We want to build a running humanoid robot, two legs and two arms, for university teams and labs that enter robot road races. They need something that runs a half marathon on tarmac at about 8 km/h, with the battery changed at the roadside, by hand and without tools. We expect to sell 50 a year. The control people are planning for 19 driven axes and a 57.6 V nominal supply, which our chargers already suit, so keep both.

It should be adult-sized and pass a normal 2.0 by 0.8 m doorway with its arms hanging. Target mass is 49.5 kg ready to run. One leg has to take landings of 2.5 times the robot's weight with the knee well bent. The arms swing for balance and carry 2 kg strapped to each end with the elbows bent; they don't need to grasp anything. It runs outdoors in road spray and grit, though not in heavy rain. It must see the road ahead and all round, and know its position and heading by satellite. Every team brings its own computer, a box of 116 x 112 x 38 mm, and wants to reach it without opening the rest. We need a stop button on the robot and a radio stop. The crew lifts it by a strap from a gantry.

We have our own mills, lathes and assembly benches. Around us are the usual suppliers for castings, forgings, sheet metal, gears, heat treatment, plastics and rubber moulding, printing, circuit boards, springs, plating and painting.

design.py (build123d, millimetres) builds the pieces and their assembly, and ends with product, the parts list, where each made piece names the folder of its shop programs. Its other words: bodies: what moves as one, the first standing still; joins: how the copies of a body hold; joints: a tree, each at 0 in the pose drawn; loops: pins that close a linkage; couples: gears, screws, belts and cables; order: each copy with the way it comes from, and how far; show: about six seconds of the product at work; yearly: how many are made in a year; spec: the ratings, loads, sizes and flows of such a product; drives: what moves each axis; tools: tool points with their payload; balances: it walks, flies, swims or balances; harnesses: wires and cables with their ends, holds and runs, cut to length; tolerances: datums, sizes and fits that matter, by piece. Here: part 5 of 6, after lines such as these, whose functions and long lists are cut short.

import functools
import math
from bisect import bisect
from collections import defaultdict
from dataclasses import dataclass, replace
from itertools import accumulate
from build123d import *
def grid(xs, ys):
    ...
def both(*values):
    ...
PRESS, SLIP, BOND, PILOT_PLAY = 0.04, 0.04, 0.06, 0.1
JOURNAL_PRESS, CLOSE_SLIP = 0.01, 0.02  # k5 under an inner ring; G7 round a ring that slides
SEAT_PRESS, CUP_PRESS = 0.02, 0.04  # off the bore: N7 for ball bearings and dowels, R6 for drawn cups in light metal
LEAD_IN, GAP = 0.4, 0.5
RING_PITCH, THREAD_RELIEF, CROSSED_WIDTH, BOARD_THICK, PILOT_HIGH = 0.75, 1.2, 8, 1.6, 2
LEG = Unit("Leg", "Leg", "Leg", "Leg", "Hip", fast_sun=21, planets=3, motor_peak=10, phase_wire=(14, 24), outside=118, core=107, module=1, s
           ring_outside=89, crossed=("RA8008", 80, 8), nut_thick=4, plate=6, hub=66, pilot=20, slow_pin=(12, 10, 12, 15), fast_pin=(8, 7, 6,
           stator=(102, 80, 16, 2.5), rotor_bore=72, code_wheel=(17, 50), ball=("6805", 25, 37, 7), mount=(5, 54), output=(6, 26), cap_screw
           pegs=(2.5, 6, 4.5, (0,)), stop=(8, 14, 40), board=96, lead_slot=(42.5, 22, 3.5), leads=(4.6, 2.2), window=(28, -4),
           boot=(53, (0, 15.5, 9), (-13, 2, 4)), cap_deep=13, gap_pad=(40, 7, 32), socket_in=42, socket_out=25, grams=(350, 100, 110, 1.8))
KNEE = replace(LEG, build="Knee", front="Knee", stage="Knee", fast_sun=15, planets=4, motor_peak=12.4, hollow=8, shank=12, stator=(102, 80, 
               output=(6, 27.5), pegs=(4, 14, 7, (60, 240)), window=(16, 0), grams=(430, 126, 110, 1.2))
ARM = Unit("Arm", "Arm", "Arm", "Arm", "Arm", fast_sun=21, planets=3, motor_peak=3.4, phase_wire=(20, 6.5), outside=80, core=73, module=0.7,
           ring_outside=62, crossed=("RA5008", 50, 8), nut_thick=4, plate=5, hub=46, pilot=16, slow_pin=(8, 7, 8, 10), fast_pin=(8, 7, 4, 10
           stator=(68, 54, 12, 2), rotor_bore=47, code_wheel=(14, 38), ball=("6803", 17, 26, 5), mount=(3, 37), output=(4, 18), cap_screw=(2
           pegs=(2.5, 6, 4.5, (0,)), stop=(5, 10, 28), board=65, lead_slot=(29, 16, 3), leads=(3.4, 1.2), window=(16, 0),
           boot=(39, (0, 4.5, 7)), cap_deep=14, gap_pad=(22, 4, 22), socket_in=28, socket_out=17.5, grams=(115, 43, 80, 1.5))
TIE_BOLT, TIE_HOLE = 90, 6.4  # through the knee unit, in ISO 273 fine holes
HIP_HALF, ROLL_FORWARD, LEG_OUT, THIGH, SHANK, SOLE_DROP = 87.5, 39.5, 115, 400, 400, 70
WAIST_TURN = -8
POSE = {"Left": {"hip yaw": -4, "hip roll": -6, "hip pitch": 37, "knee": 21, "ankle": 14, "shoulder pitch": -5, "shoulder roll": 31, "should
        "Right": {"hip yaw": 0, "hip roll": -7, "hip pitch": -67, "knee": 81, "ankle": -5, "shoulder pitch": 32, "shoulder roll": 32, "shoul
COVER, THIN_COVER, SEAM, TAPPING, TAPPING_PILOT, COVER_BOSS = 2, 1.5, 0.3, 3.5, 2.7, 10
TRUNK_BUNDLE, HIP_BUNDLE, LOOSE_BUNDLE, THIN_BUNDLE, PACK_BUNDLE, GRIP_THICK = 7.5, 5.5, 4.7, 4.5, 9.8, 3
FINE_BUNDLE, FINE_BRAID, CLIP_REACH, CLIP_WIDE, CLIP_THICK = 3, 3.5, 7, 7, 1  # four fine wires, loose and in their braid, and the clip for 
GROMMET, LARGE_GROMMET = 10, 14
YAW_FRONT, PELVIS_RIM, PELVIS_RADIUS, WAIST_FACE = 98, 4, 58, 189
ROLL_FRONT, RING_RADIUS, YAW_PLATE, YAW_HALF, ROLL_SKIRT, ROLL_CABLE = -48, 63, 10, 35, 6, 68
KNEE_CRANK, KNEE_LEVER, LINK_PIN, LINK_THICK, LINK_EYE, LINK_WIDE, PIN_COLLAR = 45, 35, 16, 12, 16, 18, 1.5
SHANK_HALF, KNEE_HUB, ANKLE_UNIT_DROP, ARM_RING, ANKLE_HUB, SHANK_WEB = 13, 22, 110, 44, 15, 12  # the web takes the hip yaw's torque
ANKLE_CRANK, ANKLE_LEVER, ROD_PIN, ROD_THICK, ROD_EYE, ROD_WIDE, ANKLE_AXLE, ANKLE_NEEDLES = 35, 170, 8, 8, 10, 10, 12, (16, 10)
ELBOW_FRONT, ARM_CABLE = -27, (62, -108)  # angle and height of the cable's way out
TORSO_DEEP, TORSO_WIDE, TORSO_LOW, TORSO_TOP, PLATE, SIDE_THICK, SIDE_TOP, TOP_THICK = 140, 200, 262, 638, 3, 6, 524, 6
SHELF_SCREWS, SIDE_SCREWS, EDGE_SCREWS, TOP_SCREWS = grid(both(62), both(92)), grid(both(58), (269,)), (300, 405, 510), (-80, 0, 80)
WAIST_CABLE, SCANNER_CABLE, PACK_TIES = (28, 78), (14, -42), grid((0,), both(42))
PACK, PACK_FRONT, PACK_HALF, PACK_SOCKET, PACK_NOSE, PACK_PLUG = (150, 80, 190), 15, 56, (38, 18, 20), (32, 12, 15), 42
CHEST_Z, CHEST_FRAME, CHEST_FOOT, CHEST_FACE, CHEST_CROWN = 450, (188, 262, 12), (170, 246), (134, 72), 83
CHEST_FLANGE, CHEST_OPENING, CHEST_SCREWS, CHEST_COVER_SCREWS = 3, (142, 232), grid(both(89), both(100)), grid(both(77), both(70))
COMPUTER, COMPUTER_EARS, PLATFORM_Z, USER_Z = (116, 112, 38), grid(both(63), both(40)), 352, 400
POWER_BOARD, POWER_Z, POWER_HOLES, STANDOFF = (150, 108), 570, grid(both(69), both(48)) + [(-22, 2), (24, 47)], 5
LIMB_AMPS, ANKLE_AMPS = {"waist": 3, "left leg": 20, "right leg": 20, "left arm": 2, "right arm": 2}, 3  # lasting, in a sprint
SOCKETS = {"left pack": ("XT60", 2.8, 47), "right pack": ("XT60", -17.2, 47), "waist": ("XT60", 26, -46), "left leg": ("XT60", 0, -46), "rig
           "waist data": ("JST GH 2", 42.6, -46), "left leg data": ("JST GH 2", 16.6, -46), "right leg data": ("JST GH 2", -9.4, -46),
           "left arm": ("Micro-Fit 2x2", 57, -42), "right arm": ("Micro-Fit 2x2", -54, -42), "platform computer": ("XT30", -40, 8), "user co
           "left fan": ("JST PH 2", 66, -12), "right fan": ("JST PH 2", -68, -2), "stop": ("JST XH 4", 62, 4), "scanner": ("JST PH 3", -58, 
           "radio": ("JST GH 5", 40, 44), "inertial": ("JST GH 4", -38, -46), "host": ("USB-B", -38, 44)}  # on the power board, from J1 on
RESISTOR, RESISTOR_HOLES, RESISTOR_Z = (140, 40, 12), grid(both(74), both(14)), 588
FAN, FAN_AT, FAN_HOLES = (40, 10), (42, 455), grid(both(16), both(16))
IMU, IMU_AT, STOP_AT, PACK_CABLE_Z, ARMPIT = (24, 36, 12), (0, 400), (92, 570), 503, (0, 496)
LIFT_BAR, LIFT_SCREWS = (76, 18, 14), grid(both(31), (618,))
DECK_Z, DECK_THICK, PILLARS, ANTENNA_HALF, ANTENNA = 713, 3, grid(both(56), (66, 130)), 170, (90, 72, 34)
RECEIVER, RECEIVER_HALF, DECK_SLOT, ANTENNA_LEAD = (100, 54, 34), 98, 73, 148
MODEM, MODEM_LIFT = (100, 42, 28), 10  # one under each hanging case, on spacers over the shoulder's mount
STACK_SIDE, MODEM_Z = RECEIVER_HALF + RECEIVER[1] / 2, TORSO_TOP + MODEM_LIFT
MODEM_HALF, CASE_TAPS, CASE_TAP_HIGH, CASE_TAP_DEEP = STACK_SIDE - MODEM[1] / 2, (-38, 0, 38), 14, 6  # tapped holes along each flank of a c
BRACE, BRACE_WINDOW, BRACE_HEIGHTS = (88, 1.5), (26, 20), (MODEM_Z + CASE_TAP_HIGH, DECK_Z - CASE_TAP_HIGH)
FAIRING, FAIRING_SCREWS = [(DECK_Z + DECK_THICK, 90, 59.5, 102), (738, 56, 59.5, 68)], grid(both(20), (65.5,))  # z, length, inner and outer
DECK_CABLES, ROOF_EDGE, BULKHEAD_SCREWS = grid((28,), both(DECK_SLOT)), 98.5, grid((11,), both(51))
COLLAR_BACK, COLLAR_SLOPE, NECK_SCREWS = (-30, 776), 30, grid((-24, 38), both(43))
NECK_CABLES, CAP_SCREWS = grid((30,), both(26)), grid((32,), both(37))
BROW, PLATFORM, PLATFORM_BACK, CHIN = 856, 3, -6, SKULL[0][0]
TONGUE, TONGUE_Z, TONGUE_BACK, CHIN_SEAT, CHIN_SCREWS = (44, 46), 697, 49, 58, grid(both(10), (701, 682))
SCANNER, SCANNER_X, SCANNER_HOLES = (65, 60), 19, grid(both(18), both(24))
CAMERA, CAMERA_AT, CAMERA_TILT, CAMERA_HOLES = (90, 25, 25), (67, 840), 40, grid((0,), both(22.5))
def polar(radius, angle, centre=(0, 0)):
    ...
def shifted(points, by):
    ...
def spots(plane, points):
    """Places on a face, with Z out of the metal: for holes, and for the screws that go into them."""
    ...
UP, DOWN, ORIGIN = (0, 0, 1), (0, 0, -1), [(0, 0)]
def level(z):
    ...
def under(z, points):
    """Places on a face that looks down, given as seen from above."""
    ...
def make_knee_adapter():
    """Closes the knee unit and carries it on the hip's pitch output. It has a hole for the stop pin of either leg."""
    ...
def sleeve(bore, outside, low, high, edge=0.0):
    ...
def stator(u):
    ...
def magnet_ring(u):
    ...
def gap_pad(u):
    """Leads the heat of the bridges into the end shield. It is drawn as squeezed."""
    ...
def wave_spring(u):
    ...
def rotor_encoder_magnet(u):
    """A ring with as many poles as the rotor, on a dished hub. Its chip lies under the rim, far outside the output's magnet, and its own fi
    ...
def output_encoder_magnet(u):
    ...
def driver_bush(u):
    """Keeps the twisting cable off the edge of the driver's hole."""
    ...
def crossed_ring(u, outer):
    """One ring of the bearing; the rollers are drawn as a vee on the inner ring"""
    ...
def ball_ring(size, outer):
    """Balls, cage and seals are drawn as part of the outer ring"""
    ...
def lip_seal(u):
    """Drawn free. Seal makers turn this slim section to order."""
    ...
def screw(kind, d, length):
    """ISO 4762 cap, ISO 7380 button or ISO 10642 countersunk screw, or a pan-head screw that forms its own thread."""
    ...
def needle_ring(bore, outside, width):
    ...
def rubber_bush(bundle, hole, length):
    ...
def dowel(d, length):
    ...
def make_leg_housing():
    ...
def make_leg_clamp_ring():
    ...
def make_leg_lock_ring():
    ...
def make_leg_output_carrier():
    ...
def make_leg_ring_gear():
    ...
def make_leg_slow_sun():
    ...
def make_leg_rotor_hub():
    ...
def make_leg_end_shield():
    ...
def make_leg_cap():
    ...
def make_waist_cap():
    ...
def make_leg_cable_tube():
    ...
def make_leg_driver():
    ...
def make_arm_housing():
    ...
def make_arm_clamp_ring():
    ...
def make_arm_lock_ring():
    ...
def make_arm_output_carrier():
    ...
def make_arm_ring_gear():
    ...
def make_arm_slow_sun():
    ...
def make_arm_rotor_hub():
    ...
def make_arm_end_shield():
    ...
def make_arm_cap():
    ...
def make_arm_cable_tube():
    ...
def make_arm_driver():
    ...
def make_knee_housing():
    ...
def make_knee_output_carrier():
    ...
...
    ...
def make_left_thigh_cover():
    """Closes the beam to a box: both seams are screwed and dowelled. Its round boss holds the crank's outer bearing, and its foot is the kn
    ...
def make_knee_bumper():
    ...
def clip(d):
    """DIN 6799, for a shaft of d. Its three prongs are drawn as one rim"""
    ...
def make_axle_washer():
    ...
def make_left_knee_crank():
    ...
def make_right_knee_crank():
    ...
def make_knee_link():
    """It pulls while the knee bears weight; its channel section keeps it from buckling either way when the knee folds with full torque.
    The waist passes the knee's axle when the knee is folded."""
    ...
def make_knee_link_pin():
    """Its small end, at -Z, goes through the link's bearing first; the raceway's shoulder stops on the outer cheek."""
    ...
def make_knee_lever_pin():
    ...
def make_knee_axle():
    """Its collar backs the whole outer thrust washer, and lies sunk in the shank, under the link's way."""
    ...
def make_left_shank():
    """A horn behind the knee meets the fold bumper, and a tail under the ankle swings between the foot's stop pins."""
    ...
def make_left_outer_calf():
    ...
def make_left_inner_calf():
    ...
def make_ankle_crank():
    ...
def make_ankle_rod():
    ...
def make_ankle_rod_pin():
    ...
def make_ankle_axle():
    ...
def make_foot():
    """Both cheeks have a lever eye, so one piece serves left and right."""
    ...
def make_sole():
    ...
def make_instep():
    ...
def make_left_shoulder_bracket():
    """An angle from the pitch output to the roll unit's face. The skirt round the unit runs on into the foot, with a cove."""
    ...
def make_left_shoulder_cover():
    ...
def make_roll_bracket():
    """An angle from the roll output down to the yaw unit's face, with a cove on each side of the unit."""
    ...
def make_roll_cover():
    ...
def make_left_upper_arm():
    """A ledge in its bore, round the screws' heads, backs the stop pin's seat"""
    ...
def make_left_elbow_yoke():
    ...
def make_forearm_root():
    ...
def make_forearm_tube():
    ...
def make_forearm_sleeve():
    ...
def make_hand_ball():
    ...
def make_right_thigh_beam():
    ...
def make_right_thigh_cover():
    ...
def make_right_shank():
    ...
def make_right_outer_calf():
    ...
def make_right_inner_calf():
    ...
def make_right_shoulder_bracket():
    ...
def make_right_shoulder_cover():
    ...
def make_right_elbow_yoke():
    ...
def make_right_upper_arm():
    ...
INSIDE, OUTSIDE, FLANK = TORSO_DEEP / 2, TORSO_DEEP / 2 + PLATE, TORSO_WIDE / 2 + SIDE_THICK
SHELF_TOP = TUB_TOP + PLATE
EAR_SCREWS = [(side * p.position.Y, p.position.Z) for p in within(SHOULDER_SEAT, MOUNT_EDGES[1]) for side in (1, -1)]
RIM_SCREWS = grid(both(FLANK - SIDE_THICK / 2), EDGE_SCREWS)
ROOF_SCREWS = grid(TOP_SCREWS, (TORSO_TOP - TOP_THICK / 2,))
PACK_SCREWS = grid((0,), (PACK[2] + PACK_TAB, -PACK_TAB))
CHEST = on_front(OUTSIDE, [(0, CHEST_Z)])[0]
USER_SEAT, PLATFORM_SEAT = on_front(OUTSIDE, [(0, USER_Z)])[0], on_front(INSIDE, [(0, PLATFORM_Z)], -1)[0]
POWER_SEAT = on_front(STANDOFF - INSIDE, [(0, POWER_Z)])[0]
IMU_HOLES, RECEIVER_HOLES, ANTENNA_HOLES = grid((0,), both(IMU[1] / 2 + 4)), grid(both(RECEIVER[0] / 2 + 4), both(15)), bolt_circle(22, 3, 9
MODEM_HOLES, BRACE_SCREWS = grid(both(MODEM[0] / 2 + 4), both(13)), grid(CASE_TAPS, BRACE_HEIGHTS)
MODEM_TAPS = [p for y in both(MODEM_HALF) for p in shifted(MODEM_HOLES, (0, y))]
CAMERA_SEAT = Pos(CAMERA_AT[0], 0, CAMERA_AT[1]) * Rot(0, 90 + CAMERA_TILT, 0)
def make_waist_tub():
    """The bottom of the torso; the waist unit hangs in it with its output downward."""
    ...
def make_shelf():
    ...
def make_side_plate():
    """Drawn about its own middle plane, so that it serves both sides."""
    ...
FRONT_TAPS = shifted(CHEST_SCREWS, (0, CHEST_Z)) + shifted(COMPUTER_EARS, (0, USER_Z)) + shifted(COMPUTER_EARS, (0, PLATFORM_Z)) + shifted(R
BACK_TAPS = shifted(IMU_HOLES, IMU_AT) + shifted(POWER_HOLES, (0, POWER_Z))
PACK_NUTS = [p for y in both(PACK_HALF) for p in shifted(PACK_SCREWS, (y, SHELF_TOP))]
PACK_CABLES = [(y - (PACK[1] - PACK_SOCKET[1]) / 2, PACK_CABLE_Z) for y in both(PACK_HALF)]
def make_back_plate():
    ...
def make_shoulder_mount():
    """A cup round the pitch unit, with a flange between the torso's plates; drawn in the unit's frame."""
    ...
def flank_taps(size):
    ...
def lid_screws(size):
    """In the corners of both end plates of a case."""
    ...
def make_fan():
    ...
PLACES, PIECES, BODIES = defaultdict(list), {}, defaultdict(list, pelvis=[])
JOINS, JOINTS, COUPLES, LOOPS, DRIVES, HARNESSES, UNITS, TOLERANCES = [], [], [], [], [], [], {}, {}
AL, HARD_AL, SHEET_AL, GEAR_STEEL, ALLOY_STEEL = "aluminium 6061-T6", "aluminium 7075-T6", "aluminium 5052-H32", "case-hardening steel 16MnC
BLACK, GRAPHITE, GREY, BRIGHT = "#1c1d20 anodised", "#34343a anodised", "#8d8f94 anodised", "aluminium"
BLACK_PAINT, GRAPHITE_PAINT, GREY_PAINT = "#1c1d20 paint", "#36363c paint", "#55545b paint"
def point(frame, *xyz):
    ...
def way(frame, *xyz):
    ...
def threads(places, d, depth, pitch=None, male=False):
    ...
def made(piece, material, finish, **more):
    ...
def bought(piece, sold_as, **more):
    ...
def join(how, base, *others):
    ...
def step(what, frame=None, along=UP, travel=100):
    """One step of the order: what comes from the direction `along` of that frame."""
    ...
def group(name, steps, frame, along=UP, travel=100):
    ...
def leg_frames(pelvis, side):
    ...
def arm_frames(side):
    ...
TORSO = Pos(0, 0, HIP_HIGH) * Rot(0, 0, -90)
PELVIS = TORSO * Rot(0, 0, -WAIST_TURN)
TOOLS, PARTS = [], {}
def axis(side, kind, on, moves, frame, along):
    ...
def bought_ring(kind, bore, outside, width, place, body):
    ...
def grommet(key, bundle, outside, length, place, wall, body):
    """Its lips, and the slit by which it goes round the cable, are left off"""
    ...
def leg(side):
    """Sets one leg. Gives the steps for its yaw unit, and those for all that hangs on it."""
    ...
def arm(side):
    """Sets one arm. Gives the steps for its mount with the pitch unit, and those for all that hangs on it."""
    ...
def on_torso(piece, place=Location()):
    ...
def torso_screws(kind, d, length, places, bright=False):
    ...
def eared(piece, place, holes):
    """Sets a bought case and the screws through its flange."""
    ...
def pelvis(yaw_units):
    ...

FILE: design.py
def torso(shoulders):
    rim = lambda side: torso_screws("ISO7380", 3, 8, on_front(side * OUTSIDE, RIM_SCREWS, side))
    upper = lambda side: (torso_screws("ISO7380", 5, 12, on_front(side * OUTSIDE, EAR_SCREWS, side)) + torso_screws("ISO7380", 3, 8, on_front(side * OUTSIDE, ROOF_SCREWS, side)))
    edges = lambda points: threads([p for side in (1, -1) for p in on_front(side * INSIDE, points, side)], 3, 7)
    steps = [step(on_torso(made("Shelf", SHEET_AL, BLACK)), TORSO), *torso_screws("ISO10642", 3, 10, spots(level(SHELF_TOP), SHELF_SCREWS)),
             grommet("shelf", TRUNK_BUNDLE, LARGE_GROMMET, 4, TORSO * Pos(0, 0, SHELF_TOP + 1), PARTS["Shelf"], "torso"),
             grommet("waist feed", THIN_BUNDLE, GROMMET, 6, TORSO * Pos(*WAIST_CABLE, SHELF_TOP + 2), PARTS["Shelf"], "torso")]
    made("Side plate", AL, BLACK, threads=edges(grid((0,), EDGE_SCREWS)) + threads(on_side(SIDE_THICK / 2, shifted(FAN_HOLES, FAN_AT)), 3, SIDE_THICK))
    for side, n in ((1, "left "), (-1, "right ")):
        wall, fan = on_torso("Side plate", Pos(0, side * (FLANK - SIDE_THICK / 2), 0)), on_side(side * TORSO_WIDE / 2, [FAN_AT], -side)[0]
        steps += [*group(n + "flank", [step(wall), step(on_torso(bought("Fan", "fan 40x40x10, 12 V 1 W", grams=15, finish="black plastic"), fan), TORSO * fan),
                                       *torso_screws("ISO7380", 3, 16, within(fan, spots(level(FAN[1]), FAN_HOLES))),
                                       grommet(n + "armpit", THIN_BUNDLE, GROMMET, 6, TORSO * on_side(side * FLANK, [ARMPIT], side)[0], wall, "torso")], TORSO, (0, side, 0), 30),
                  *torso_screws("ISO7380", 5, 14, on_side(side * FLANK, SIDE_SCREWS, side))]

    back, button = on_torso(made("Back plate", AL, BLACK, threads=threads(on_front(-OUTSIDE, BACK_TAPS, -1), 3, PLATE))), on_front(-OUTSIDE, [STOP_AT], -1)[0]
    stop = "emergency stop button 16 mm, two normally closed contacts, with its nut"
    spacers = [bought_ring("Spacer", 3.2, 6, STANDOFF, TORSO * p, "torso") for p in within(POWER_SEAT, spots(level(-STANDOFF), POWER_HOLES))]
    nuts = [on_torso(bought("Clinch nut M4", "CLINCH M4"), place) for place in on_front(-INSIDE, PACK_NUTS)]
    join("press", back, *nuts)
    steps += group("back", [
        step(back), step(nuts, TORSO, X), step(spacers, TORSO, X), step(on_torso(made("Power board", "FR4", "green"), POWER_SEAT), TORSO, X),
        *torso_screws("ISO7380", 3, 10, within(POWER_SEAT, spots(level(BOARD_THICK), POWER_HOLES))),
        *eared(bought("Inertial unit", "inertial measurement unit, 12 V 0.5 W, RS-485", grams=25, finish="orange plastic"), on_front(-INSIDE, [IMU_AT])[0], IMU_HOLES),
        step(on_torso(bought("Stop button", stop, grams=18, finish="red plastic"), button), TORSO, BACK),
        step(on_torso(bought("Stop button nut", stop, grams=2, finish="black plastic"), button), TORSO, X),
        *(grommet(f"pack {k}", PACK_BUNDLE, LARGE_GROMMET, 4, TORSO * p, back, "torso") for k, p in enumerate(on_front(-OUTSIDE - 1, PACK_CABLES, -1), 1))], TORSO, BACK)
    top = made("Top plate", AL, BLACK, threads=edges(ROOF_SCREWS) + threads(spots(level(TORSO_TOP), PILLARS + [(x, -y) for x, y in PILLARS]), 4, TOP_THICK)
               + threads(spots(level(TORSO_TOP), MODEM_TAPS), 3, TOP_THICK))
    steps += [*rim(-1), *shoulders, *group("head", head(on_torso(top)), TORSO), *upper(-1)]

    bought("Computer", "embedded computer, 24 to 72 V 45 W, with its own fan", grams=450, finish="#55585e paint")
    bought("Brake resistor", "flat aluminium-housed brake resistor, 1.5 ohm, 200 W on a plate, 4 kW for a second, with thermal fuse and leads", grams=130, finish="aluminium")
    front = on_torso(made("Front plate", AL, BLACK, threads=threads(on_front(OUTSIDE, FRONT_TAPS), 3, PLATE)))
    bar = on_torso(made("Lifting bar", HARD_AL, BRIGHT, threads=threads(on_front(OUTSIDE, LIFT_SCREWS, -1), 5, 8.5)))
    steps += [*group("front", [step(front), *eared("Computer", PLATFORM_SEAT, COMPUTER_EARS), *eared("Computer", USER_SEAT, COMPUTER_EARS), step(bar, TORSO, X),
                               *eared("Brake resistor", on_front(INSIDE, [(0, RESISTOR_Z)], -1)[0], RESISTOR_HOLES),
                               *torso_screws("ISO7380", 5, 10, on_front(INSIDE, LIFT_SCREWS, -1))], TORSO, X), *rim(1), *upper(1),
              *group("chest", [step(on_torso(made("Chest frame", "PA12", GREY_PAINT), CHEST)), step(on_torso(made("Chest cover", "PA12", GRAPHITE_PAINT), CHEST), TORSO, X),
                               *torso_screws("TAPPING", TAPPING, 13, within(CHEST, under(CHEST_FRAME[2] - CHEST_FLANGE, CHEST_COVER_SCREWS)))], TORSO, X),
              *torso_screws("ISO7380", 3, 6, within(CHEST, spots(level(CHEST_FLANGE), CHEST_SCREWS)))]

    bought("Battery pack", "lithium-ion battery pack 16S, 57.6 V 7.5 Ah, in a hard case with on/off button, soft-start protection board, 30 A fuse and thermistor", grams=2500, finish="black plastic")
    bought("Thumb screw M4x8", "captive knurled thumb screw DIN 464 M4x8", material="steel C45", finish="blackened steel", threads=threads([Pos(0, 0, 0)], 4, 8, male=True))
    bought("Pack plug", "SB50 battery plug", grams=25, finish="#d8502a plastic")
    for y, (cable, _) in zip(both(PACK_HALF), PACK_CABLES):
        steps += [step(on_torso("Battery pack", Pos(0, y, SHELF_TOP)), TORSO, BACK),
                  step([on_torso("Thumb screw M4x8", place) for place in on_front(-OUTSIDE - 3, shifted(PACK_SCREWS, (y, SHELF_TOP)), -1)], TORSO, BACK, 10),
                  step(on_torso("Pack plug", Pos(PACK_FRONT - PACK[0] - PACK_SOCKET[0] / 2, cable, SHELF_TOP + PACK_SOCKET[2])), TORSO, UP, 30)]
        join("press", PARTS["Battery pack"], PARTS["Pack plug"])  # it slides in one way round only, and its sprung contacts hold it
    return steps


def head(top):
    """The steps that build neck, head and antenna deck on the top plate."""
    scanner, roof = Pos(SCANNER_X, 0, BROW - PLATFORM), BROW - PLATFORM
    bought("Laser scanner", "360 degree laser scanner, 12 V 6.5 W", grams=265, finish="#20242c plastic", threads=threads(spots(Plane.XY, SCANNER_HOLES), 3, 6))
    bought("Depth camera", "stereo depth camera, USB", grams=72, finish="black plastic", threads=threads(under(0, CAMERA_HOLES), 3, 4))
    bought("Antenna", "satellite positioning antenna", grams=110, finish="white plastic", threads=threads(under(0, ANTENNA_HOLES), 3, 6))
    bought("Deck pillar", f"hexagon pillar M4x{DECK_Z - TORSO_TOP}, male and female", material=AL, finish="blackened steel",
           threads=threads([Pos(0, 0, 0)], 4, TOP_THICK - GAP, male=True) + threads([Pos(0, 0, DECK_Z - TORSO_TOP)], 4, 9))
    made("Deck wing", AL, BLACK, threads=threads(under(DECK_Z, shifted(RECEIVER_HOLES, (0, RECEIVER_HALF))), 3, DECK_THICK))
    skull = [step(on_torso(made("Head loop", "PA12", GRAPHITE_PAINT))), step(on_torso("Depth camera", CAMERA_SEAT), TORSO * CAMERA_SEAT, UP, 40),
             *torso_screws("ISO7380", 3, 6, within(CAMERA_SEAT, under(-3, CAMERA_HOLES))), step(on_torso("Laser scanner", scanner), TORSO, DOWN, 70),
             *torso_screws("ISO7380", 3, 8, within(scanner, spots(level(PLATFORM), SCANNER_HOLES))),
             step(on_torso(made("Head cap", "PA12", GRAPHITE_PAINT)), TORSO, BACK), *torso_screws("TAPPING", TAPPING, 13, under(roof, CAP_SCREWS))]
    steps = [step(top), grommet("roof", THIN_BUNDLE, GROMMET, TOP_THICK, TORSO * Pos(*SCANNER_CABLE, TORSO_TOP), top, "torso"),
             *(grommet(key, bundle, LARGE_GROMMET, TOP_THICK, TORSO * Pos(*at, TORSO_TOP), top, "torso") for key, bundle, at in zip(("radio lead", "receiver lead"), (THIN_BUNDLE, FINE_BRAID), DECK_CABLES)),
             step(on_torso(made("Neck", "PA12", BLACK_PAINT)), TORSO), *torso_screws("TAPPING", TAPPING, 16, under(TORSO_TOP - TOP_THICK, NECK_SCREWS))]
    taps = lambda size: threads(flank_taps(size) + lid_screws(size), 3, CASE_TAP_DEEP)
    cases = (bought("Radio", "remote control receiver with radio stop relay, 12 V 1 W", grams=110, finish="black plastic", threads=taps(RECEIVER)),
             bought("Satellite receiver", "two-antenna satellite receiver, USB", grams=130, finish="black plastic", threads=taps(RECEIVER)))
    bought("Modem", "serial radio modem with built-in aerial, 5 V 1 W", grams=75, finish="#34343a plastic", threads=taps(MODEM))
    for turn, case in zip((Location(), Rot(0, 0, 180)), cases):
        lower, upper = turn * Pos(0, MODEM_HALF, MODEM_Z), turn * under(DECK_Z, [(0, RECEIVER_HALF)])[0]
        lids = lambda place, size: torso_screws("ISO7380", 3, 5, within(place, lid_screws(size)), bright=True)
        spacers = [bought_ring("Spacer", 3.2, 6, MODEM_LIFT, TORSO * p, "torso") for p in within(lower, spots(level(-MODEM_LIFT), MODEM_HOLES))]
        wing = [step(on_torso("Deck wing", turn)), step(on_torso("Antenna", turn * Pos(0, ANTENNA_HALF, DECK_Z + DECK_THICK)), TORSO),
                *torso_screws("ISO10642", 3, 8, within(turn, under(DECK_Z, shifted(ANTENNA_HOLES, (0, ANTENNA_HALF))))),
                step(on_torso(made("Deck fairing", "PA12", BLACK_PAINT), turn), TORSO), *torso_screws("TAPPING", TAPPING, 13, within(turn, under(DECK_Z, FAIRING_SCREWS))),
                *eared(case, upper, RECEIVER_HOLES), *lids(upper, RECEIVER)]
        steps += [step(spacers, TORSO, UP, 20), step(on_torso("Modem", lower), TORSO, UP, 50),
                  *torso_screws("ISO7380", 3, 16, within(lower, spots(level(2), MODEM_HOLES))), *lids(lower, MODEM),
                  step([on_torso("Deck pillar", p) for p in within(turn, spots(level(TORSO_TOP), PILLARS))], TORSO, UP, 10), *group(case + " wing", wing, TORSO, UP, 50),
                  *torso_screws("ISO7380", 4, 10, within(turn, spots(level(DECK_Z + DECK_THICK), PILLARS)), bright=True),
                  step(on_torso(made("Deck brace", SHEET_AL, BLACK), turn), TORSO * turn, Y, 20),
                  *torso_screws("ISO4762", 3, 6, within(turn, on_side(STACK_SIDE + BRACE[1], BRACE_SCREWS)), bright=True)]
    return steps + group("skull", skull, TORSO, X, 120) + torso_screws("TAPPING", TAPPING, 19, on_front(CHIN_SEAT, CHIN_SCREWS))


axis("", "waist", "pelvis", "torso", TORSO * Pos(0, 0, WAIST_FACE), UP)
(left_yaw, left_leg), (right_yaw, right_leg) = leg("Left"), leg("Right")
(left_shoulder, left_arm), (right_shoulder, right_arm) = arm("Left"), arm("Right")
pelvis_steps, pelvis_covers = pelvis(left_yaw + right_yaw)
ORDER = pelvis_steps + torso(left_shoulder + right_shoulder) + pelvis_covers + left_leg + right_leg + left_arm + right_arm


# VBAT, 57.6 V (67.2 full), 50 A lasting: two packs, each behind its own 30 A fuse, by AWG12 silicone to a switch on the power board that conducts both ways.
# VBUS: from VBAT through two switches in series, then by a blade fuse to each limb. The drives brake into the packs; from 70.2 V a chopper burns up to 3.3 kW.
#   Each leg 20 A lasting, fuse 25 A, on two AWG16 a pole, and from the hip pitch to the knee on two AWG18, all fine-stranded in PTFE.
#   In each hollow shaft the wires lie loose between two grips, which are set with the joint at the middle of its range.
#   At its stops the hip pitch twists AWG18 by 1980 degrees a metre of the 2020 that it bears, the shoulder pitch AWG20 by 2380 of 2550.
#   At the knee a 5 A fuse guards the ankle's AWG20. The waist is fused at 10 A on one AWG16, each arm at 5 A on AWG20.
#   Each runs with its twisted RS-485 pair from driver to driver through the hollow joints: hip yaw, roll, pitch, knee, ankle; shoulder pitch, roll, yaw, elbow.
#   The last driver of each chain leaves its outgoing sockets empty. End stops keep the joints from winding their wires up.
#   Each of the 19 motors has its three phases and its thermistor soldered to its own driver, which also carries both encoder chips. There are no brakes.
# Two 3 A feeds from VBAT: the platform's and the user's computer. Two 12 V rails of 1 A: one for the scanner, one for two fans, radio, inertial unit and logic.
# USB: power board, through a TVS array at its socket, to the platform's computer; camera and satellite receiver to the user's. Ethernet: scanner, and between the computers.
# Each modem takes 5 V and its serial line from the case above it: telemetry on the left, satellite corrections on the right.
# Each switch has its own contact of the stop button, and either switch cuts all drives. The radio's relay also opens the first.

LENGTHS = {"hip roll": (15, 92, 22, 60, 43, 45, 55), "hip pitch": (15, 92, 22, 43, 43, 55), "knee crank": (15, 88, 22, 95, 95), "ankle crank": (4.6, 100, 78, 131, 92, 120, 70),
           "shoulder pitch": (90, 150), "shoulder roll": (13, 75, 38), "shoulder yaw": (13, 72, 99), "elbow": (13, 185, 70), "waist": (65, 75, 230, 50, 70),
           "legs": (205, 103, 12, 65, 75, 55, 80, 70, 75, 55, 80), "pack": (225, 212, 54), "fan": (70, 100), "stop": (75,), "brake": (175,),
           "inertial": (95, 85), "platform computer": (220,), "user computer": (215,), "host link": (230,), "network": (150,), "camera": (365,), "scanner": (235, 22, 90, 165),
           "radio": (150,), "receiver": (215,), "modem": (60,), "far antenna": (345,), "near antenna": (142,)}
FREE, THICK_WIRE, TWIST_WIRE, FINE_WIRE, THIN_WIRE = "free", "AWG16 flex PTFE", "AWG18 flex PTFE", "AWG20 flex PTFE", "AWG20 silicone"
WIRE_AMPS = 10


def harness(name, after, ends, runs, holds=None, **content):
    """Each FREE in the runs takes the next of this harness's lengths."""
    lengths = iter(LENGTHS[name.removeprefix("left ").removeprefix("right ")])
    runs = [{**run, "via": [next(lengths) if stop == FREE else stop for stop in run["via"]]} for run in runs]
    HARNESSES.append({"name": name, "after": after, "ends": ends, "holds": holds or {}, "runs": runs, **content})


def run(frame, *stops, cover=None):
    """Names of ends and holds, and between them the points of a frame that it is led through."""
    via = [v for stop in stops for v in ((stop, FREE) if isinstance(stop, str) else (point(frame, *stop),))]
    return {"via": via[:-1], **({"cover": cover} if cover else {})}


def port(copy, kind, frame, at, out, row):
    return {"on": copy, "by": kind, "at": point(frame, *at), "out": way(frame, *out), "row": way(frame, *row)}


def taped(copy, frame, at, along):
    return {"by": "tape", "on": copy, "at": point(frame, *at), "along": way(frame, *along)}


def header(name):
    return {"board": PARTS["Power board"], "ref": f"J{list(SOCKETS).index(name) + 1}", "out": way(TORSO, *X), "keyed": "label"}


def plug(unit, ref, out=X, **more):
    return {"board": UNITS[unit]["board"], "ref": ref, "out": way(UNITS[unit]["frame"], *out), **more}


def rim_plugs(end, unit, **more):
    """Supply and data at the rim of a large unit's driver."""
    return {end: plug(unit, "J1", **more), end + "_data": plug(unit, "J5", **more)}


def middle_plugs(end, unit, **more):
    """Supply and data beside a large unit's hollow shaft."""
    return {end: plug(unit, "J2", **more), end + "_data": plug(unit, "J4", Y, **more)}


def limb_headers(end, limb):
    late = {"after": "@back", "fitted_in_place": True}
    return {end: header(limb) | late, end + "_data": header(limb + " data") | late}


def breakout(frame, at, along):
    return {"at": point(frame, *at), "along": way(frame, *along)}


def bus(start, end, supply, amps, limb=None, plugs=1):
    """A supply pair and a twisted RS-485 pair, in one plug or in two. On the power board, a limb's nets carry its initials."""
    initials = "".join(word[0] for word in limb.upper().split()) if limb else ""
    net = lambda name: f"{name[0]}_{initials}>{name}" if limb else name
    pins, data = (".1", ".2", ".3", ".4") if plugs == 1 else (".2", ".1", "_data.1", "_data.2"), "AWG26 " + supply.split(" ", 1)[1]
    shared = math.ceil(amps / WIRE_AMPS)  # two wires of a pole are twisted and tinned into one end, for an XT60's solder cup
    kinds = ((net("VBUS"), supply + " red", amps, shared), ("GND", supply + " black", amps, shared),
             (net("A"), data + " white (twisted with B)", 0.03, 1), (net("B"), data + " blue (twisted with A)", 0.03, 1))
    return [[name, start + pin, end + pin, wire, load / count] for pin, (name, wire, load, count) in zip(pins, kinds) for _ in range(count)]


def straight(start, end, size, nets, amps):
    """Wires from each pin to the pin of the same number."""
    colour = lambda net: "black" if net == "GND" else "red" if net[0] in "V+" else "white"
    return [[net, f"{start}.{pin}", f"{end}.{pin}", f"AWG{size} {colour(net)} silicone", amps] for pin, net in enumerate(nets, 1)]


def motor_leads(name):
    unit = UNITS[name]
    u, frame, (pitch, _) = unit["u"], unit["frame"], unit["u"].leads
    (size, amps), z = u.phase_wire, u.z_stack - u.stator[3]
    winding = {**port(unit["stator"], "lead", frame, (0, u.lead_slot[0], z), DOWN, X),
               "pins": {str(pin): point(frame, k * pitch, u.lead_slot[0] + (pin > 3), z) for pin, k in enumerate((-1, 0, 1, -1.8, 1.8), 1)}}
    HARNESSES.append({"name": name + " motor", "after": unit["board"], "ends": {"m": winding, "d": {"board": unit["board"], "ref": "J3", "out": way(frame, *UP)}},
                      "runs": [{"via": ["m", z - u.z_board - 0.5, "d"], "dressed": True}],
                      "wires": straight("m", "d", size, "UVW", amps) + straight("m", "d", 28, [*"UVW", "NTC", "GND"], 0.001)[3:]})

def arm_hop(source, target, frame, stops, amps, hold=None, inside=()):
    """From one driver through its unit's hollow shaft to the next driver. The far plug's housing goes over its contacts after threading."""
    holds = {"driver": PARTS[source + " driver"], "output": hold or PARTS[source + " output"]}
    harness(target, UNITS[source]["board"], {"out": plug(source, "J2"), "in": plug(target, "J1", fitted_in_place=True, after=UNITS[target]["fitted"])},
            [run(frame, "out", "driver", *inside, "output"), run(frame, "output", *stops, "in", cover="braid")], holds, wires=bus("out", "in", FINE_WIRE, amps))


def hip_hop(source, target, frame, runs, holds, supply=THICK_WIRE):
    """Supply and data lie loose side by side in the hollow shaft, where they twist best; runs lead on from its output."""
    # The far XT60 is soldered on after threading
    far = middle_plugs("in", target, fitted_in_place=True) if UNITS[target]["u"] is KNEE else rim_plugs("in", target, fitted_in_place=True, after=UNITS[target]["fitted"])
    inside = [run(frame, "out", "driver", "output"), run(frame, "out_data", "driver", cover="twisted")]
    harness(target, UNITS[source]["board"], middle_plugs("out", source) | far, inside + runs, {"driver": PARTS[source + " driver"], "output": PARTS[source + " output"], **holds},
            wires=bus("out", "in", supply, LIMB_AMPS["left leg"], plugs=2))


def leg_wiring(side):
    n, s = side.lower() + " ", 1 if side == "Left" else -1
    yaw, roll, thigh, shank, _ = leg_frames(PELVIS, side)
    hands = lambda *points: [p if isinstance(p, str) else (p[0], s * p[1], p[2]) for p in points]
    sockets, beam = LEG.z_board - 6, f"{side} thigh beam-1"
    tails = lambda frame: [run(frame, "fork", (69, 0, sockets + 9), "in"), run(frame, "fork", (65, -12, sockets + 9), "in_data", cover="twisted")]
    hip_hop(n + "hip yaw", n + "hip roll", yaw, [run(yaw, "output", (-12, 0, 69), "wall", "fork", cover="braid"), *tails(UNITS[n + "hip roll"]["frame"])],
            {"wall": PARTS[n + "yaw bracket"], "fork": breakout(yaw, (-90, 0, ROLL_CABLE), BACK)})
    hip_hop(n + "hip roll", n + "hip pitch", roll, [run(roll, *hands("output", (-63, -14, 0), "fork"), cover="braid"), *tails(UNITS[n + "hip pitch"]["frame"])],
            {"fork": breakout(roll, *hands((-65, -36, 0), IN))})
    knee, z = UNITS[n + "knee crank"]["frame"], KNEE.z_board - 10
    hip_hop(n + "hip pitch", n + "knee crank", knee, [run(knee, "output", (2, 11, z), (13, 21, z), (24, 11, z), (13, 0, z + 3), "in"),
                                                      run(knee, "output", (9, -6, z - 2), (20, -22, z - 2), (26, -12, z), (10, -9, z + 3), "in_data", cover="twisted")], {}, TWIST_WIRE)
    tapes = {"upper": (6, -5.1, -142), "lower": (3.9, -4, -270)}  # behind and under the link's sweep
    stops = hands("window", (-2, KNEE_FRONT + KNEE.z_board - 2, -68), (-4, -50, -80), "wall", (-4, 12, -92), (1, 2, -114), *tapes, (0, 8, -312), "above", (-16, SHANK_HALF + 4, -THIGH))
    calf = [point(thigh.inverse() * shank, *p) for p in hands((2, SHANK_HALF + 4, -15), (16, 34, -57))]  # at the knee it wraps round the axle, inside the fork
    wires = bus("out", "in", FINE_WIRE, ANKLE_AMPS)
    harness(n + "ankle crank", PARTS[n + "thigh axle"], {"out": plug(n + "knee crank", "J1"), "in": plug(n + "ankle crank", "J1", fitted_in_place=True)},
            [run(thigh, "out", "window"), run(thigh, *stops, calf[0], "below", calf[1], "in", cover="braid")],
            {"window": PARTS[n + "knee"], "wall": PARTS[n + "thigh"], **{key: taped(beam, thigh, *hands(at), DOWN) for key, at in tapes.items()},
             "above": PARTS[n + "thigh clip"], "below": PARTS[n + "shank clip"]},
            wires=[["V_ANKLE>VBUS", *wires[0][1:]], *wires[1:]])


def arm_wiring(side):
    n, s = side.lower() + " ", 1 if side == "Left" else -1
    pitch, roll, yaw, _ = arm_frames(side)
    hands = lambda *points: [p if isinstance(p, str) else (p[0], s * p[1], p[2]) for p in points]
    harness(n + "shoulder pitch", f"@{n}shoulder", {"out": header(n + "arm"), "in": plug(n + "shoulder pitch", "J1", fitted_in_place=True)},
            [run(TORSO, "out", *hands((-20, 60, 520), (-2, 84, 498), "wall", (0, 130, 476), (0, 162, 478), (0, 156, 510), (0, 129, 527)), "in", cover="braid")],
            {"wall": PARTS[n + "armpit"]}, wires=bus("out", "in", THIN_WIRE, LIMB_AMPS[n + "arm"], n + "arm"))
    arm_hop(n + "shoulder pitch", n + "shoulder roll", pitch, hands((-10, 15, 0), (-24, 17, -3)), 1.5)
    arm_hop(n + "shoulder roll", n + "shoulder yaw", roll, [(56, 0, -12), (55, 0, -62), (46, 0, -79)], 1)
    angle, z = ARM_CABLE
    arm_hop(n + "shoulder yaw", n + "elbow", yaw, hands((*polar(42, angle), z - 12), (19, 35, -150)), 0.7, PARTS[n + "upper arm"], hands((0, 0, z + 30), (*polar(10, angle), z + 3)))


def trunk_wiring():
    """The waist's own feed, and both legs' feeds, which pass through the waist's hollow shaft."""
    def feeds(end, limb, y):
        return [run(TORSO, end + tail, (x, (SOCKETS[limb + tail.replace("_", " ")][1] + y) / 2, 515), "fork", cover=cover) for tail, x, cover in (("", -12, None), ("_data", -24, "twisted"))]

    harness("waist", "@waist unit", limb_headers("out", "waist") | rim_plugs("in", "waist"),
            [*feeds("out", "waist", 50), run(TORSO, "fork", (25, 76, 465), (26, 78, 380), "shelf", cover="braid"), run(TORSO, "shelf", (16, 78, 274), "in"),
             run(TORSO, "shelf", (24, 70, 275), "in_data", cover="twisted")],
            {"fork": breakout(TORSO, (8, 56, 500), (1, 1, -1)), "shelf": PARTS["waist feed"]}, wires=bus("out", "in", THICK_WIRE, LIMB_AMPS["waist"], "waist", 2))
    ends, runs, wires = {}, [run(TORSO, "fork", (0, 0, 400), "shelf", cover="braid"), run(TORSO, "shelf", (0, 0, 240), "output", "split")], []
    for n, s in (("left", 1), ("right", -1)):
        ends |= limb_headers(n, n + " leg") | rim_plugs(n + "_hip", n + " hip yaw")
        runs += [*feeds(n, n + " leg", 0), run(PELVIS, "split", (0, s * 10, 158), (0, s * 20, 170), n + "_hip"),
                 run(PELVIS, "split", (-s * 10, s * 8, 160), (-s * 13, s * 24, 172), n + "_hip_data", cover="twisted")]
        wires += bus(n, n + "_hip", THICK_WIRE, LIMB_AMPS[n + " leg"], n + " leg", 2)
    harness("legs", "@right hip yaw unit", ends, runs, {"fork": breakout(TORSO, (-4, 0, 486), DOWN), "shelf": PARTS["shelf"], "output": PARTS["waist output"],
                                                        "split": breakout(PELVIS, (0, 0, WAIST_FACE - 16), DOWN)}, wires=wires)


def torso_wiring():
    for k, (n, (y, z)) in enumerate(zip(("left", "right"), PACK_CABLES), 1):
        x, s = PACK_FRONT - PACK[0] - PACK_SOCKET[0] / 2, 3 - 2 * k
        pack = {**port(f"Battery pack-{k}", "SB50", TORSO, (x, y, SHELF_TOP + PACK_SOCKET[2] + PACK_PLUG), UP, X), "drawn": f"Pack plug-{k}", "after": f"Pack plug-{k}", "keyed": "label"}
        harness(n + " pack", "@back", {"pack": pack, "in": {**header(n + " pack"), "fitted_in_place": True}},
                [run(TORSO, "pack", (x, y, 460), (x + 30, y, z), "wall", (-30, 0.9 * y, z), (8, (y + s * 20) / 2, 555), (24, s * 32, 605), "tie", "in", cover="braid")],
                {"wall": PARTS[f"pack {k}"], "tie": {"tie": PARTS["Top plate"], **breakout(TORSO, (0, s * 34, TORSO_TOP - TOP_THICK - 5), BACK)}},
                wires=straight("pack", "in", 12, ("GND", f"V_{n[0].upper()}P"), 25))
        fan = port(f"Fan-{k}", "lead", TORSO, (FAN_AT[0] - 8, s * 95, FAN_AT[1] + FAN[0] / 2), UP, X)
        harness(n + " fan", "@back", {"fan": fan, "in": header(n + " fan")}, [run(TORSO, "fan", (25, s * 96, 510), "tape", (-35, s * 85, 535), (-35, s * 70, 560), "in", cover="twisted")],
                {"tape": taped(f"Side plate-{k}", TORSO, (0, s * 99, 520), BACK)}, wires=straight("fan", "in", 26, ("+12V", "GND"), 0.1))
    lugs = {str(pin): point(TORSO, 24 - OUTSIDE, *lug) for pin, lug in enumerate(shifted(grid(both(3), both(3)), STOP_AT), 1)}
    button = {**port(PARTS["Stop button"], "solder", TORSO, (24 - OUTSIDE, *STOP_AT), X, Y), "pins": lugs}
    harness("stop", PARTS["Stop button nut"], {"button": button, "in": header("stop")}, [run(TORSO, "button", (-22, 80, 572), "in", cover="twisted")],
            wires=straight("button", "in", 24, ("+12V", "STOP", "ALLOW", "RUN_B"), 0.002))
    resistor = port(PARTS["Brake resistor"], "lead", TORSO, (INSIDE - RESISTOR[2], -24, RESISTOR_Z - 8), BACK, Y)
    harness("brake", "@front", {"resistor": resistor, "in": header("brake")}, [run(TORSO, "resistor", (30, -12, 545), (-5, -22, 545), "in", cover="twisted")],
            wires=straight("resistor", "in", 16, ("BRAKE", "VBUS"), 11.5))
    harness("inertial", PARTS["Inertial unit"], {"unit": port(PARTS["Inertial unit"], "JST GH 4", TORSO, (IMU[2] - INSIDE, *IMU_AT), X, Y), "in": header("inertial")},
            [run(TORSO, "unit", (-45, 0, 415), (-62, 0, 450), "tape", (-58, -12, 502), (-40, -32, 515), "in", cover="twisted")],
            {"tape": taped(PARTS["Back plate"], TORSO, (1.5 - INSIDE, 0, 480), UP)}, wires=straight("unit", "in", 26, ("+12V", "GND", "A_W", "B_W"), 0.05))


def platform_port(kind, y):
    return port("Computer-1", kind, TORSO, (INSIDE - 16, y, PLATFORM_Z + COMPUTER[1] / 2), UP, Y)


def user_port(kind, y):
    return {**port("Computer-2", kind, TORSO, (OUTSIDE + 16, y, USER_Z + COMPUTER[1] / 2), UP, Y), "after": "@front"}


def ready_made(name, after, kind, d, start, end, points, amps=0.3):
    harness(name, after, {"a": start, "b": end}, [run(TORSO, "a", *points, "b")], cables=[{"kind": kind, "d": d, "from": "a", "to": "b", "amps": amps}])


def computer_wiring():
    for name, socket, points in (("platform computer", platform_port("XT30", -40), [(20, -38, 560), (52, -40, 470)]), ("user computer", user_port("XT30", 44), [(30, 50, 568), (84, 44, 510)])):
        harness(name, "@front", {"out": header(name), "in": socket}, [run(TORSO, "out", *points, "in", cover="twisted")], wires=straight("out", "in", 20, ("GND", f"V_{name[0].upper()}C"), 0.8))
    ready_made("host link", "@front", "USB cable", 3.5, header("host"), platform_port("USB-A", -14), [(25, -28, 590), (50, -14, 500)], 0.01)
    ready_made("network", "@front", "Cat6 slim", 3.8, platform_port("RJ45", 40), user_port("RJ45", 0), [(55, 38, 485), (71, 20, 512)], 0.01)
    (x, y), neck = NECK_CABLES[0], TORSO_TOP + 60
    ready_made("camera", "@skull", "black USB cable", 3.5, port(PARTS["Depth camera"], "USB-C", TORSO * CAMERA_SEAT, (CAMERA[1] / 2, y + 2, 10), X, Y), user_port("USB-C", 22),
               [(x - 4, y, 780), (x, y, neck), (x, y, 620), (80, 22, 520)], 0.7)
    scanner = port(PARTS["Laser scanner"], "lead", TORSO, (SCANNER_X + 16, -SCANNER[0] / 2, BROW - 20), IN, X)
    pairs = [[net, str(k), str(pin), colour, 0.01] for k, (net, pin, colour) in enumerate(
        (("TX+", 1, "white-orange"), ("TX-", 2, "orange"), ("RX+", 3, "white-green"), ("RX-", 6, "green")), 3)]  # TIA-568B
    harness("scanner", "@skull", {"unit": scanner, "out": {**header("scanner"), "after": "@head", "fitted_in_place": True}, "net": {**user_port("RJ45", -44), "fitted_in_place": True}},
            [run(TORSO, "unit", (x - 6, -52, 818), (x, -y, 770), (x - 3, -y - 3, neck), "roof", "fork", cover="sleeve"), run(TORSO, "fork", (0, -50, 598), (-30, -56, 614), "out", cover="twisted"),
             run(TORSO, "fork", (48, -44, 552), (86, -44, 505), "net")],
            {"roof": PARTS["roof"], "fork": breakout(TORSO, (*SCANNER_CABLE, 612), DOWN)},
            wires=straight("unit", "out", 26, ("+12V_SCAN", "GND"), 0.55), cables=[{"kind": "Cat6 slim, two twisted pairs", "d": 3, "from": "unit", "to": "net", "cores": pairs}])
    low, slot = DECK_Z - RECEIVER[2], DECK_SLOT
    harness("radio", "@head", {"unit": port(PARTS["Radio"], "JST GH 5", TORSO, (28, slot, low), DOWN, Y), "in": header("radio")},
            [run(TORSO, "unit", (28, slot, 650), (28, slot, 626), (5, 55, 612), "in", cover="sleeve")], wires=straight("unit", "in", 26, ("+12V", "GND", "STOP", "RUN", "SBUS"), 0.1))
    receiver = PARTS["Satellite receiver"]
    ready_made("receiver", "@head", "black USB cable", 3.5, port(receiver, "USB-C", TORSO, (28, -slot, low), DOWN, X), user_port("USB-A", -22), [(28, -slot, 645), (28, -slot, 620), (60, -40, 560), (86, -24, 510)])
    for k, (n, s, y) in enumerate((("far", 1, -84), ("near", -1, -102)), 1):
        aerial, z = port(f"Antenna-{k}", "lead", TORSO, (0, s * ANTENNA_LEAD, DECK_Z + DECK_THICK), DOWN, X), low + 15
        ready_made(n + " antenna", "@Satellite receiver wing", "coax", 2.5, aerial, port(receiver, "SMA", TORSO, (-RECEIVER[0] / 2, y, z), BACK, Y),
                   [(-20, s * (ANTENNA_LEAD - 2), z), (-76, s * 136, z), *([(-90, 0, z), (-86, y + 14, z)] if s > 0 else [(-84, y - 8, z)])], 0.02)
    for k, (n, s, host) in enumerate((("left", 1, PARTS["Radio"]), ("right", -1, receiver)), 1):
        ends = {"out": port(host, "JST GH 4", TORSO, (RECEIVER[0] / 2, s * RECEIVER_HALF, DECK_Z - CASE_TAP_HIGH), X, Y),
                "in": port(f"Modem-{k}", "JST GH 4", TORSO, (MODEM[0] / 2, s * MODEM_HALF, MODEM_Z + CASE_TAP_HIGH), X, Y)}
        harness(n + " modem", "@Satellite receiver wing", ends, [run(TORSO, "out", "in", cover="sleeve")], wires=straight("out", "in", 26, ("+5V", "GND", "TX", "RX"), 0.2))


for unit_name in UNITS:
    motor_leads(unit_name)
for robot_side in POSE:
    leg_wiring(robot_side)
    arm_wiring(robot_side)
trunk_wiring()
torso_wiring()
computer_wiring()

# ---------------------------------------------------------------- the show: it runs

def stride(waist, left, right, seconds):
    move = {f"{side.lower()} {kind}": angle - POSE[side][kind] for side, angles in (("Left", left), ("Right", right)) for kind, angle in angles.items()}
    return {"move": {"waist": waist - WAIST_TURN, **move}, "seconds": seconds}


PUSH, REACH = POSE["Left"], POSE["Right"]
SWING = {"hip yaw": 3, "hip roll": 0, "hip pitch": -15, "knee": 115, "ankle": 10, "shoulder pitch": 14, "shoulder roll": 26, "shoulder yaw": 4, "elbow": -25}
STANCE = {"hip yaw": 0, "hip roll": -5, "hip pitch": -36, "knee": 72, "ankle": -36, "shoulder pitch": 12, "shoulder roll": 26, "shoulder yaw": 4, "elbow": -35}
HEEL_OFF = STANCE | {"hip pitch": 2, "knee": 66, "ankle": -43, "shoulder pitch": 3, "shoulder roll": 28, "elbow": -42}
KNEE_UP = SWING | {"hip pitch": -55, "knee": 112, "ankle": 0, "shoulder pitch": 24, "shoulder roll": 29}
SHOW = [stride(-3, SWING, STANCE, 0.5), stride(3, KNEE_UP, HEEL_OFF, 0.5), stride(-WAIST_TURN, REACH, PUSH, 0.5),
        stride(3, STANCE, SWING, 0.5), stride(-3, HEEL_OFF, KNEE_UP, 0.5), stride(WAIST_TURN, PUSH, REACH, 0.5)] * 2


def copies(piece, shape):
    return [place * shape for place in PLACES[piece]]


if __name__ == "__main__":
    assembly = Compound(children=[
        *copies("Leg housing", make_leg_housing()),  # Leg housing
        *copies("Leg ring gear", make_leg_ring_gear()),  # Leg ring gear
        *copies("Leg stator", stator(LEG)),  # Leg stator
        *copies("Leg output bearing outer ring", crossed_ring(LEG, outer=True)),  # Leg output bearing outer ring
        *copies("Leg clamp ring", make_leg_clamp_ring()),  # Leg clamp ring
        *copies("Leg lip seal", lip_seal(LEG)),  # Leg lip seal
        *copies("Bearing 6805 outer ring", ball_ring(LEG.ball, outer=True)),  # Bearing 6805 outer ring
        *copies("Leg wave spring", wave_spring(LEG)),  # Leg wave spring
        *copies("Leg end shield", make_leg_end_shield()),  # Leg end shield
        *copies("Leg gap pad", gap_pad(LEG)),  # Leg gap pad
        *copies("Leg driver", make_leg_driver()),  # Leg driver
        *copies("Leg rotor hub", make_leg_rotor_hub()),  # Leg rotor hub
        *copies("Leg rotor", magnet_ring(LEG)),  # Leg rotor
        *copies("Bearing 6805 inner ring", ball_ring(LEG.ball, outer=False)),  # Bearing 6805 inner ring
        *copies("Hip fast sun", make_hip_fast_sun()),  # Hip fast sun
        *copies("Leg rotor encoder magnet", rotor_encoder_magnet(LEG)),  # Leg rotor encoder magnet
        *copies("Hip middle carrier", make_hip_middle_carrier()),  # Hip middle carrier
        *copies("Leg slow sun", make_leg_slow_sun()),  # Leg slow sun
        *copies("Leg output carrier", make_leg_output_carrier()),  # Leg output carrier
        *copies("Leg output bearing inner ring", crossed_ring(LEG, outer=False)),  # Leg output bearing inner ring
        *copies("Leg lock ring", make_leg_lock_ring()),  # Leg lock ring
        *copies("Leg cable tube", make_leg_cable_tube()),  # Leg cable tube
        *copies("Leg output encoder magnet", output_encoder_magnet(LEG)),  # Leg output encoder magnet
        *copies("Dowel 6x12", dowel(6, 12)),  # Dowel 6x12
        *copies("Leg planet", make_leg_planet()),  # Leg planet
        *copies("Leg slow pin", make_leg_slow_pin()),  # Leg slow pin
        *copies("Needle cage 12x15x10", needle_ring(12, 15, 10)),  # Needle cage 12x15x10
        *copies("Thrust washer 12x18x0.5", sleeve(12 + PILOT_PLAY, 18, 0, 0.5)),  # Thrust washer 12x18x0.5
        *copies("Hip planet", make_hip_planet()),  # Hip planet
        *copies("Leg fast pin", make_leg_fast_pin()),  # Leg fast pin
        *copies("Needle cage 8x11x8", needle_ring(8, 11, 8)),  # Needle cage 8x11x8
        *copies("Dowel 2.5x6", dowel(2.5, 6)),  # Dowel 2.5x6
        *copies("Leg driver bush", driver_bush(LEG)),  # Leg driver bush
        *copies("Cap screw M2.5x6", screw("ISO4762", 2.5, 6)),  # Cap screw M2.5x6
        *copies("Leg cap", make_leg_cap()),  # Leg cap
        *copies("Cap screw M3x10", screw("ISO4762", 3, 10)),  # Cap screw M3x10
        *copies("Flat screw M5x14", screw("ISO10642", 5, 14)),  # Flat screw M5x14
        *copies("Yaw bracket", make_yaw_bracket()),  # Yaw bracket
        *copies("Stop pin 8x14", dowel(8, 14)),  # Stop pin 8x14
        *copies("Cap screw M6x16", screw("ISO4762", 6, 16)),  # Cap screw M6x16
        *copies("Hip cable grip", make_hip_cable_grip()),  # Hip cable grip
        *copies("Grommet 5.5x10x6", rubber_bush(5.5, 10, 6)),  # Grommet 5.5x10x6
        *copies("Hip cradle", make_hip_cradle()),  # Hip cradle
        *copies("Cap screw M6x20", screw("ISO4762", 6, 20)),  # Cap screw M6x20
        *copies("Hip strap", make_hip_strap()),  # Hip strap
        *copies("Cap screw M4x16", screw("ISO4762", 4, 16)),  # Cap screw M4x16
        *copies("Knee adapter", make_knee_adapter()),  # Knee adapter
        *copies("Left thigh beam", make_left_thigh_beam()),  # Left thigh beam
        *copies("Knee housing", make_knee_housing()),  # Knee housing
        *copies("Dowel 4x14", dowel(4, 14)),  # Dowel 4x14
        *copies("Knee stator", stator(KNEE)),  # Knee stator
        *copies("Knee rotor", magnet_ring(KNEE)),  # Knee rotor
        *copies("Knee rotor hub", make_knee_rotor_hub()),  # Knee rotor hub
        *copies("Knee end shield", make_knee_end_shield()),  # Knee end shield
        *copies("Knee driver", make_knee_driver()),  # Knee driver
        *copies("Knee slow sun", make_knee_slow_sun()),  # Knee slow sun
        *copies("Knee output carrier", make_knee_output_carrier()),  # Knee output carrier
        *copies("Knee cable tube", make_knee_cable_tube()),  # Knee cable tube
        *copies("Knee output encoder magnet", output_encoder_magnet(KNEE)),  # Knee output encoder magnet
        *copies("Dowel 10x14", dowel(10, 14)),  # Dowel 10x14
        *copies("Flat screw M6x90", screw("ISO10642", 6, TIE_BOLT)),  # Flat screw M6x90
        *copies("Knee fast sun", make_knee_fast_sun()),  # Knee fast sun
        *copies("Knee middle carrier", make_knee_middle_carrier()),  # Knee middle carrier
        *copies("Knee planet", make_knee_planet()),  # Knee planet
        *copies("Grommet 3.5x10x12", rubber_bush(3.5, 10, 12)),  # Grommet 3.5x10x12
        *copies("Left shank", make_left_shank()),  # Left shank
        *copies("Needle bearing 20x26x16", needle_ring(20, 26, 16)),  # Needle bearing 20x26x16
        *copies("Thrust washer 20x35x1", sleeve(20 + PILOT_PLAY, 35, 0, 1)),  # Thrust washer 20x35x1
        *copies("Knee axle", make_knee_axle()),  # Knee axle
        *copies("Axle washer", make_axle_washer()),  # Axle washer
        *copies("Button screw M5x12", screw("ISO7380", 5, 12)),  # Button screw M5x12
        *copies("Needle bearing 12x16x10", needle_ring(12, 16, 10)),  # Needle bearing 12x16x10
        *copies("Thrust washer 12x18x1", sleeve(12 + PILOT_PLAY, 18, 0, 1)),  # Thrust washer 12x18x1
        *copies("Ankle axle", make_ankle_axle()),  # Ankle axle
        *copies("Ankle crank", make_ankle_crank()),  # Ankle crank
        *copies("Arm housing", make_arm_housing()),  # Arm housing
        *copies("Arm ring gear", make_arm_ring_gear()),  # Arm ring gear
        *copies("Arm stator", stator(ARM)),  # Arm stator
        *copies("Arm output bearing outer ring", crossed_ring(ARM, outer=True)),  # Arm output bearing outer ring
        *copies("Arm clamp ring", make_arm_clamp_ring()),  # Arm clamp ring
        *copies("Arm lip seal", lip_seal(ARM)),  # Arm lip seal
        *copies("Bearing 6803 outer ring", ball_ring(ARM.ball, outer=True)),  # Bearing 6803 outer ring
        *copies("Arm wave spring", wave_spring(ARM)),  # Arm wave spring
        *copies("Arm end shield", make_arm_end_shield()),  # Arm end shield
        *copies("Arm gap pad", gap_pad(ARM)),  # Arm gap pad
        *copies("Arm driver", make_arm_driver()),  # Arm driver
        *copies("Arm rotor hub", make_arm_rotor_hub()),  # Arm rotor hub
        *copies("Arm rotor", magnet_ring(ARM)),  # Arm rotor
        *copies("Bearing 6803 inner ring", ball_ring(ARM.ball, outer=False)),  # Bearing 6803 inner ring
        *copies("Arm fast sun", make_arm_fast_sun()),  # Arm fast sun
        *copies("Arm rotor encoder magnet", rotor_encoder_magnet(ARM)),  # Arm rotor encoder magnet
        *copies("Arm middle carrier", make_arm_middle_carrier()),  # Arm middle carrier
        *copies("Arm slow sun", make_arm_slow_sun()),  # Arm slow sun
        *copies("Arm output carrier", make_arm_output_carrier()),  # Arm output carrier
        *copies("Arm output bearing inner ring", crossed_ring(ARM, outer=False)),  # Arm output bearing inner ring
        *copies("Arm lock ring", make_arm_lock_ring()),  # Arm lock ring
        *copies("Arm cable tube", make_arm_cable_tube()),  # Arm cable tube
        *copies("Arm output encoder magnet", output_encoder_magnet(ARM)),  # Arm output encoder magnet
        *copies("Dowel 4x8", dowel(4, 8)),  # Dowel 4x8
        *copies("Arm planet", make_arm_planet()),  # Arm planet
        *copies("Arm slow pin", make_arm_slow_pin()),  # Arm slow pin
        *copies("Arm fast pin", make_arm_fast_pin()),  # Arm fast pin
        *copies("Plain bush 8x10x6", sleeve(8 + CLOSE_SLIP, 10 + CUP_PRESS, 0, 6)),  # Plain bush 8x10x6
        *copies("Cap screw M2.5x10", screw("ISO4762", 2.5, 10)),  # Cap screw M2.5x10
        *copies("Arm cap", make_arm_cap()),  # Arm cap
        *copies("Flat screw M3x10", screw("ISO10642", 3, 10)),  # Flat screw M3x10
        *copies("Cap screw M4x12", screw("ISO4762", 4, 12)),  # Cap screw M4x12
        *copies("Knee link", make_knee_link()),  # Knee link
        *copies("Needle bearing 16x22x12", needle_ring(16, 22, 12)),  # Needle bearing 16x22x12
        *copies("Left knee crank", make_left_knee_crank()),  # Left knee crank
        *copies("Right knee crank", make_right_knee_crank()),  # Right knee crank
        *copies("Flat screw M6x16", screw("ISO10642", 6, 16)),  # Flat screw M6x16
        *copies("Inner ring 25x30x12.5", sleeve(25, 30, 0, 12.5, 0.3)),  # Inner ring 25x30x12.5
        *copies("Needle bearing 30x37x12", needle_ring(30, 37, 12)),  # Needle bearing 30x37x12
        *copies("Clip 12", clip(LINK_PIN)),  # Clip 12
        *copies("Knee bumper", make_knee_bumper()),  # Knee bumper
        *copies("Thrust washer 16x22x0.5", sleeve(16 + PILOT_PLAY, 22, 0, 0.5)),  # Thrust washer 16x22x0.5
        *copies("Knee link pin", make_knee_link_pin()),  # Knee link pin
        *copies("Knee lever pin", make_knee_lever_pin()),  # Knee lever pin
        *copies("Dowel 5x12", dowel(5, 12)),  # Dowel 5x12
        *copies("Left thigh cover", make_left_thigh_cover()),  # Left thigh cover
        *copies("Knee cable grip", make_knee_cable_grip()),  # Knee cable grip
        *copies("Foot", make_foot()),  # Foot
        *copies("Sole", make_sole()),  # Sole
        *copies("Instep", make_instep()),  # Instep
        *copies("Ankle rod", make_ankle_rod()),  # Ankle rod
        *copies("Needle bearing 8x12x8", needle_ring(8, 12, 8)),  # Needle bearing 8x12x8
        *copies("Thrust washer 8x14x0.5", sleeve(8 + PILOT_PLAY, 14, 0, 0.5)),  # Thrust washer 8x14x0.5
        *copies("Ankle rod pin", make_ankle_rod_pin()),  # Ankle rod pin
        *copies("Clip 6", clip(ROD_PIN)),  # Clip 6
        *copies("Stop pin 6x40", dowel(6, 40)),  # Stop pin 6x40
        *copies("Left outer calf", make_left_outer_calf()),  # Left outer calf
        *copies("Cap screw M3x8", screw("ISO4762", 3, 8)),  # Cap screw M3x8
        *copies("Left inner calf", make_left_inner_calf()),  # Left inner calf
        *copies("Right thigh beam", make_right_thigh_beam()),  # Right thigh beam
        *copies("Right shank", make_right_shank()),  # Right shank
        *copies("Right thigh cover", make_right_thigh_cover()),  # Right thigh cover
        *copies("Right outer calf", make_right_outer_calf()),  # Right outer calf
        *copies("Right inner calf", make_right_inner_calf()),  # Right inner calf

        *copies("Shoulder mount", make_shoulder_mount()),  # Shoulder mount
        *copies("Left shoulder bracket", make_left_shoulder_bracket()),  # Left shoulder bracket
        *copies("Stop pin 5x10", dowel(5, 10)),  # Stop pin 5x10
        *copies("Left shoulder cover", make_left_shoulder_cover()),  # Left shoulder cover
        *copies("Cap screw M3x6", screw("ISO4762", 3, 6)),  # Cap screw M3x6
        *copies("Roll bracket", make_roll_bracket()),  # Roll bracket
        *copies("Arm cable grip", make_arm_cable_grip()),  # Arm cable grip
        *copies("Roll cover", make_roll_cover()),  # Roll cover
        *copies("Left upper arm", make_left_upper_arm()),  # Left upper arm
        *copies("Left elbow yoke", make_left_elbow_yoke()),  # Left elbow yoke
        *copies("Stop pin 5x14", dowel(5, 14)),  # Stop pin 5x14
        *copies("Cap screw M4x14", screw("ISO4762", 4, 14)),  # Cap screw M4x14
        *copies("Grommet 3.5x10x4", rubber_bush(3.5, 10, 4)),  # Grommet 3.5x10x4
        *copies("Flat screw M4x14", screw("ISO10642", 4, 14)),  # Flat screw M4x14
        *copies("Forearm root", make_forearm_root()),  # Forearm root
        *copies("Forearm tube", make_forearm_tube()),  # Forearm tube
        *copies("Forearm sleeve", make_forearm_sleeve()),  # Forearm sleeve
        *copies("Hand ball", make_hand_ball()),  # Hand ball
        *copies("Right shoulder bracket", make_right_shoulder_bracket()),  # Right shoulder bracket
        *copies("Right shoulder cover", make_right_shoulder_cover()),  # Right shoulder cover
        *copies("Right upper arm", make_right_upper_arm()),  # Right upper arm
        *copies("Right elbow yoke", make_right_elbow_yoke()),  # Right elbow yoke
        *copies("Pelvis plate", make_pelvis_plate()),  # Pelvis plate
        *copies("Waist bridge", make_waist_bridge()),  # Waist bridge
        *copies("Waist tub", make_waist_tub()),  # Waist tub
        *copies("Waist cap", make_waist_cap()),  # Waist cap
        *copies("Waist cable grip", make_waist_cable_grip()),  # Waist cable grip
        *copies("Flat screw M6x25", screw("ISO10642", 6, 25)),  # Flat screw M6x25
        *copies("Pelvis front cover", make_pelvis_front_cover()),  # Pelvis front cover
        *copies("Pelvis rear cover", make_pelvis_rear_cover()),  # Pelvis rear cover
        *copies("Shelf", make_shelf()),  # Shelf
        *copies("Grommet 7.5x14x4", rubber_bush(7.5, 14, 4)),  # Grommet 7.5x14x4
        *copies("Side plate", make_side_plate()),  # Side plate
        *copies("Fan", make_fan()),  # Fan
        *copies("Button screw M3x16", screw("ISO7380", 3, 16)),  # Button screw M3x16
        *copies("Grommet 4.5x10x6", rubber_bush(4.5, 10, 6)),  # Grommet 4.5x10x6
        *copies("Button screw M5x14", screw("ISO7380", 5, 14)),  # Button screw M5x14
        *copies("Back plate", make_back_plate()),  # Back plate
        *copies("Spacer 3.2x6x5", sleeve(3.2, 6, 0, 5)),  # Spacer 3.2x6x5
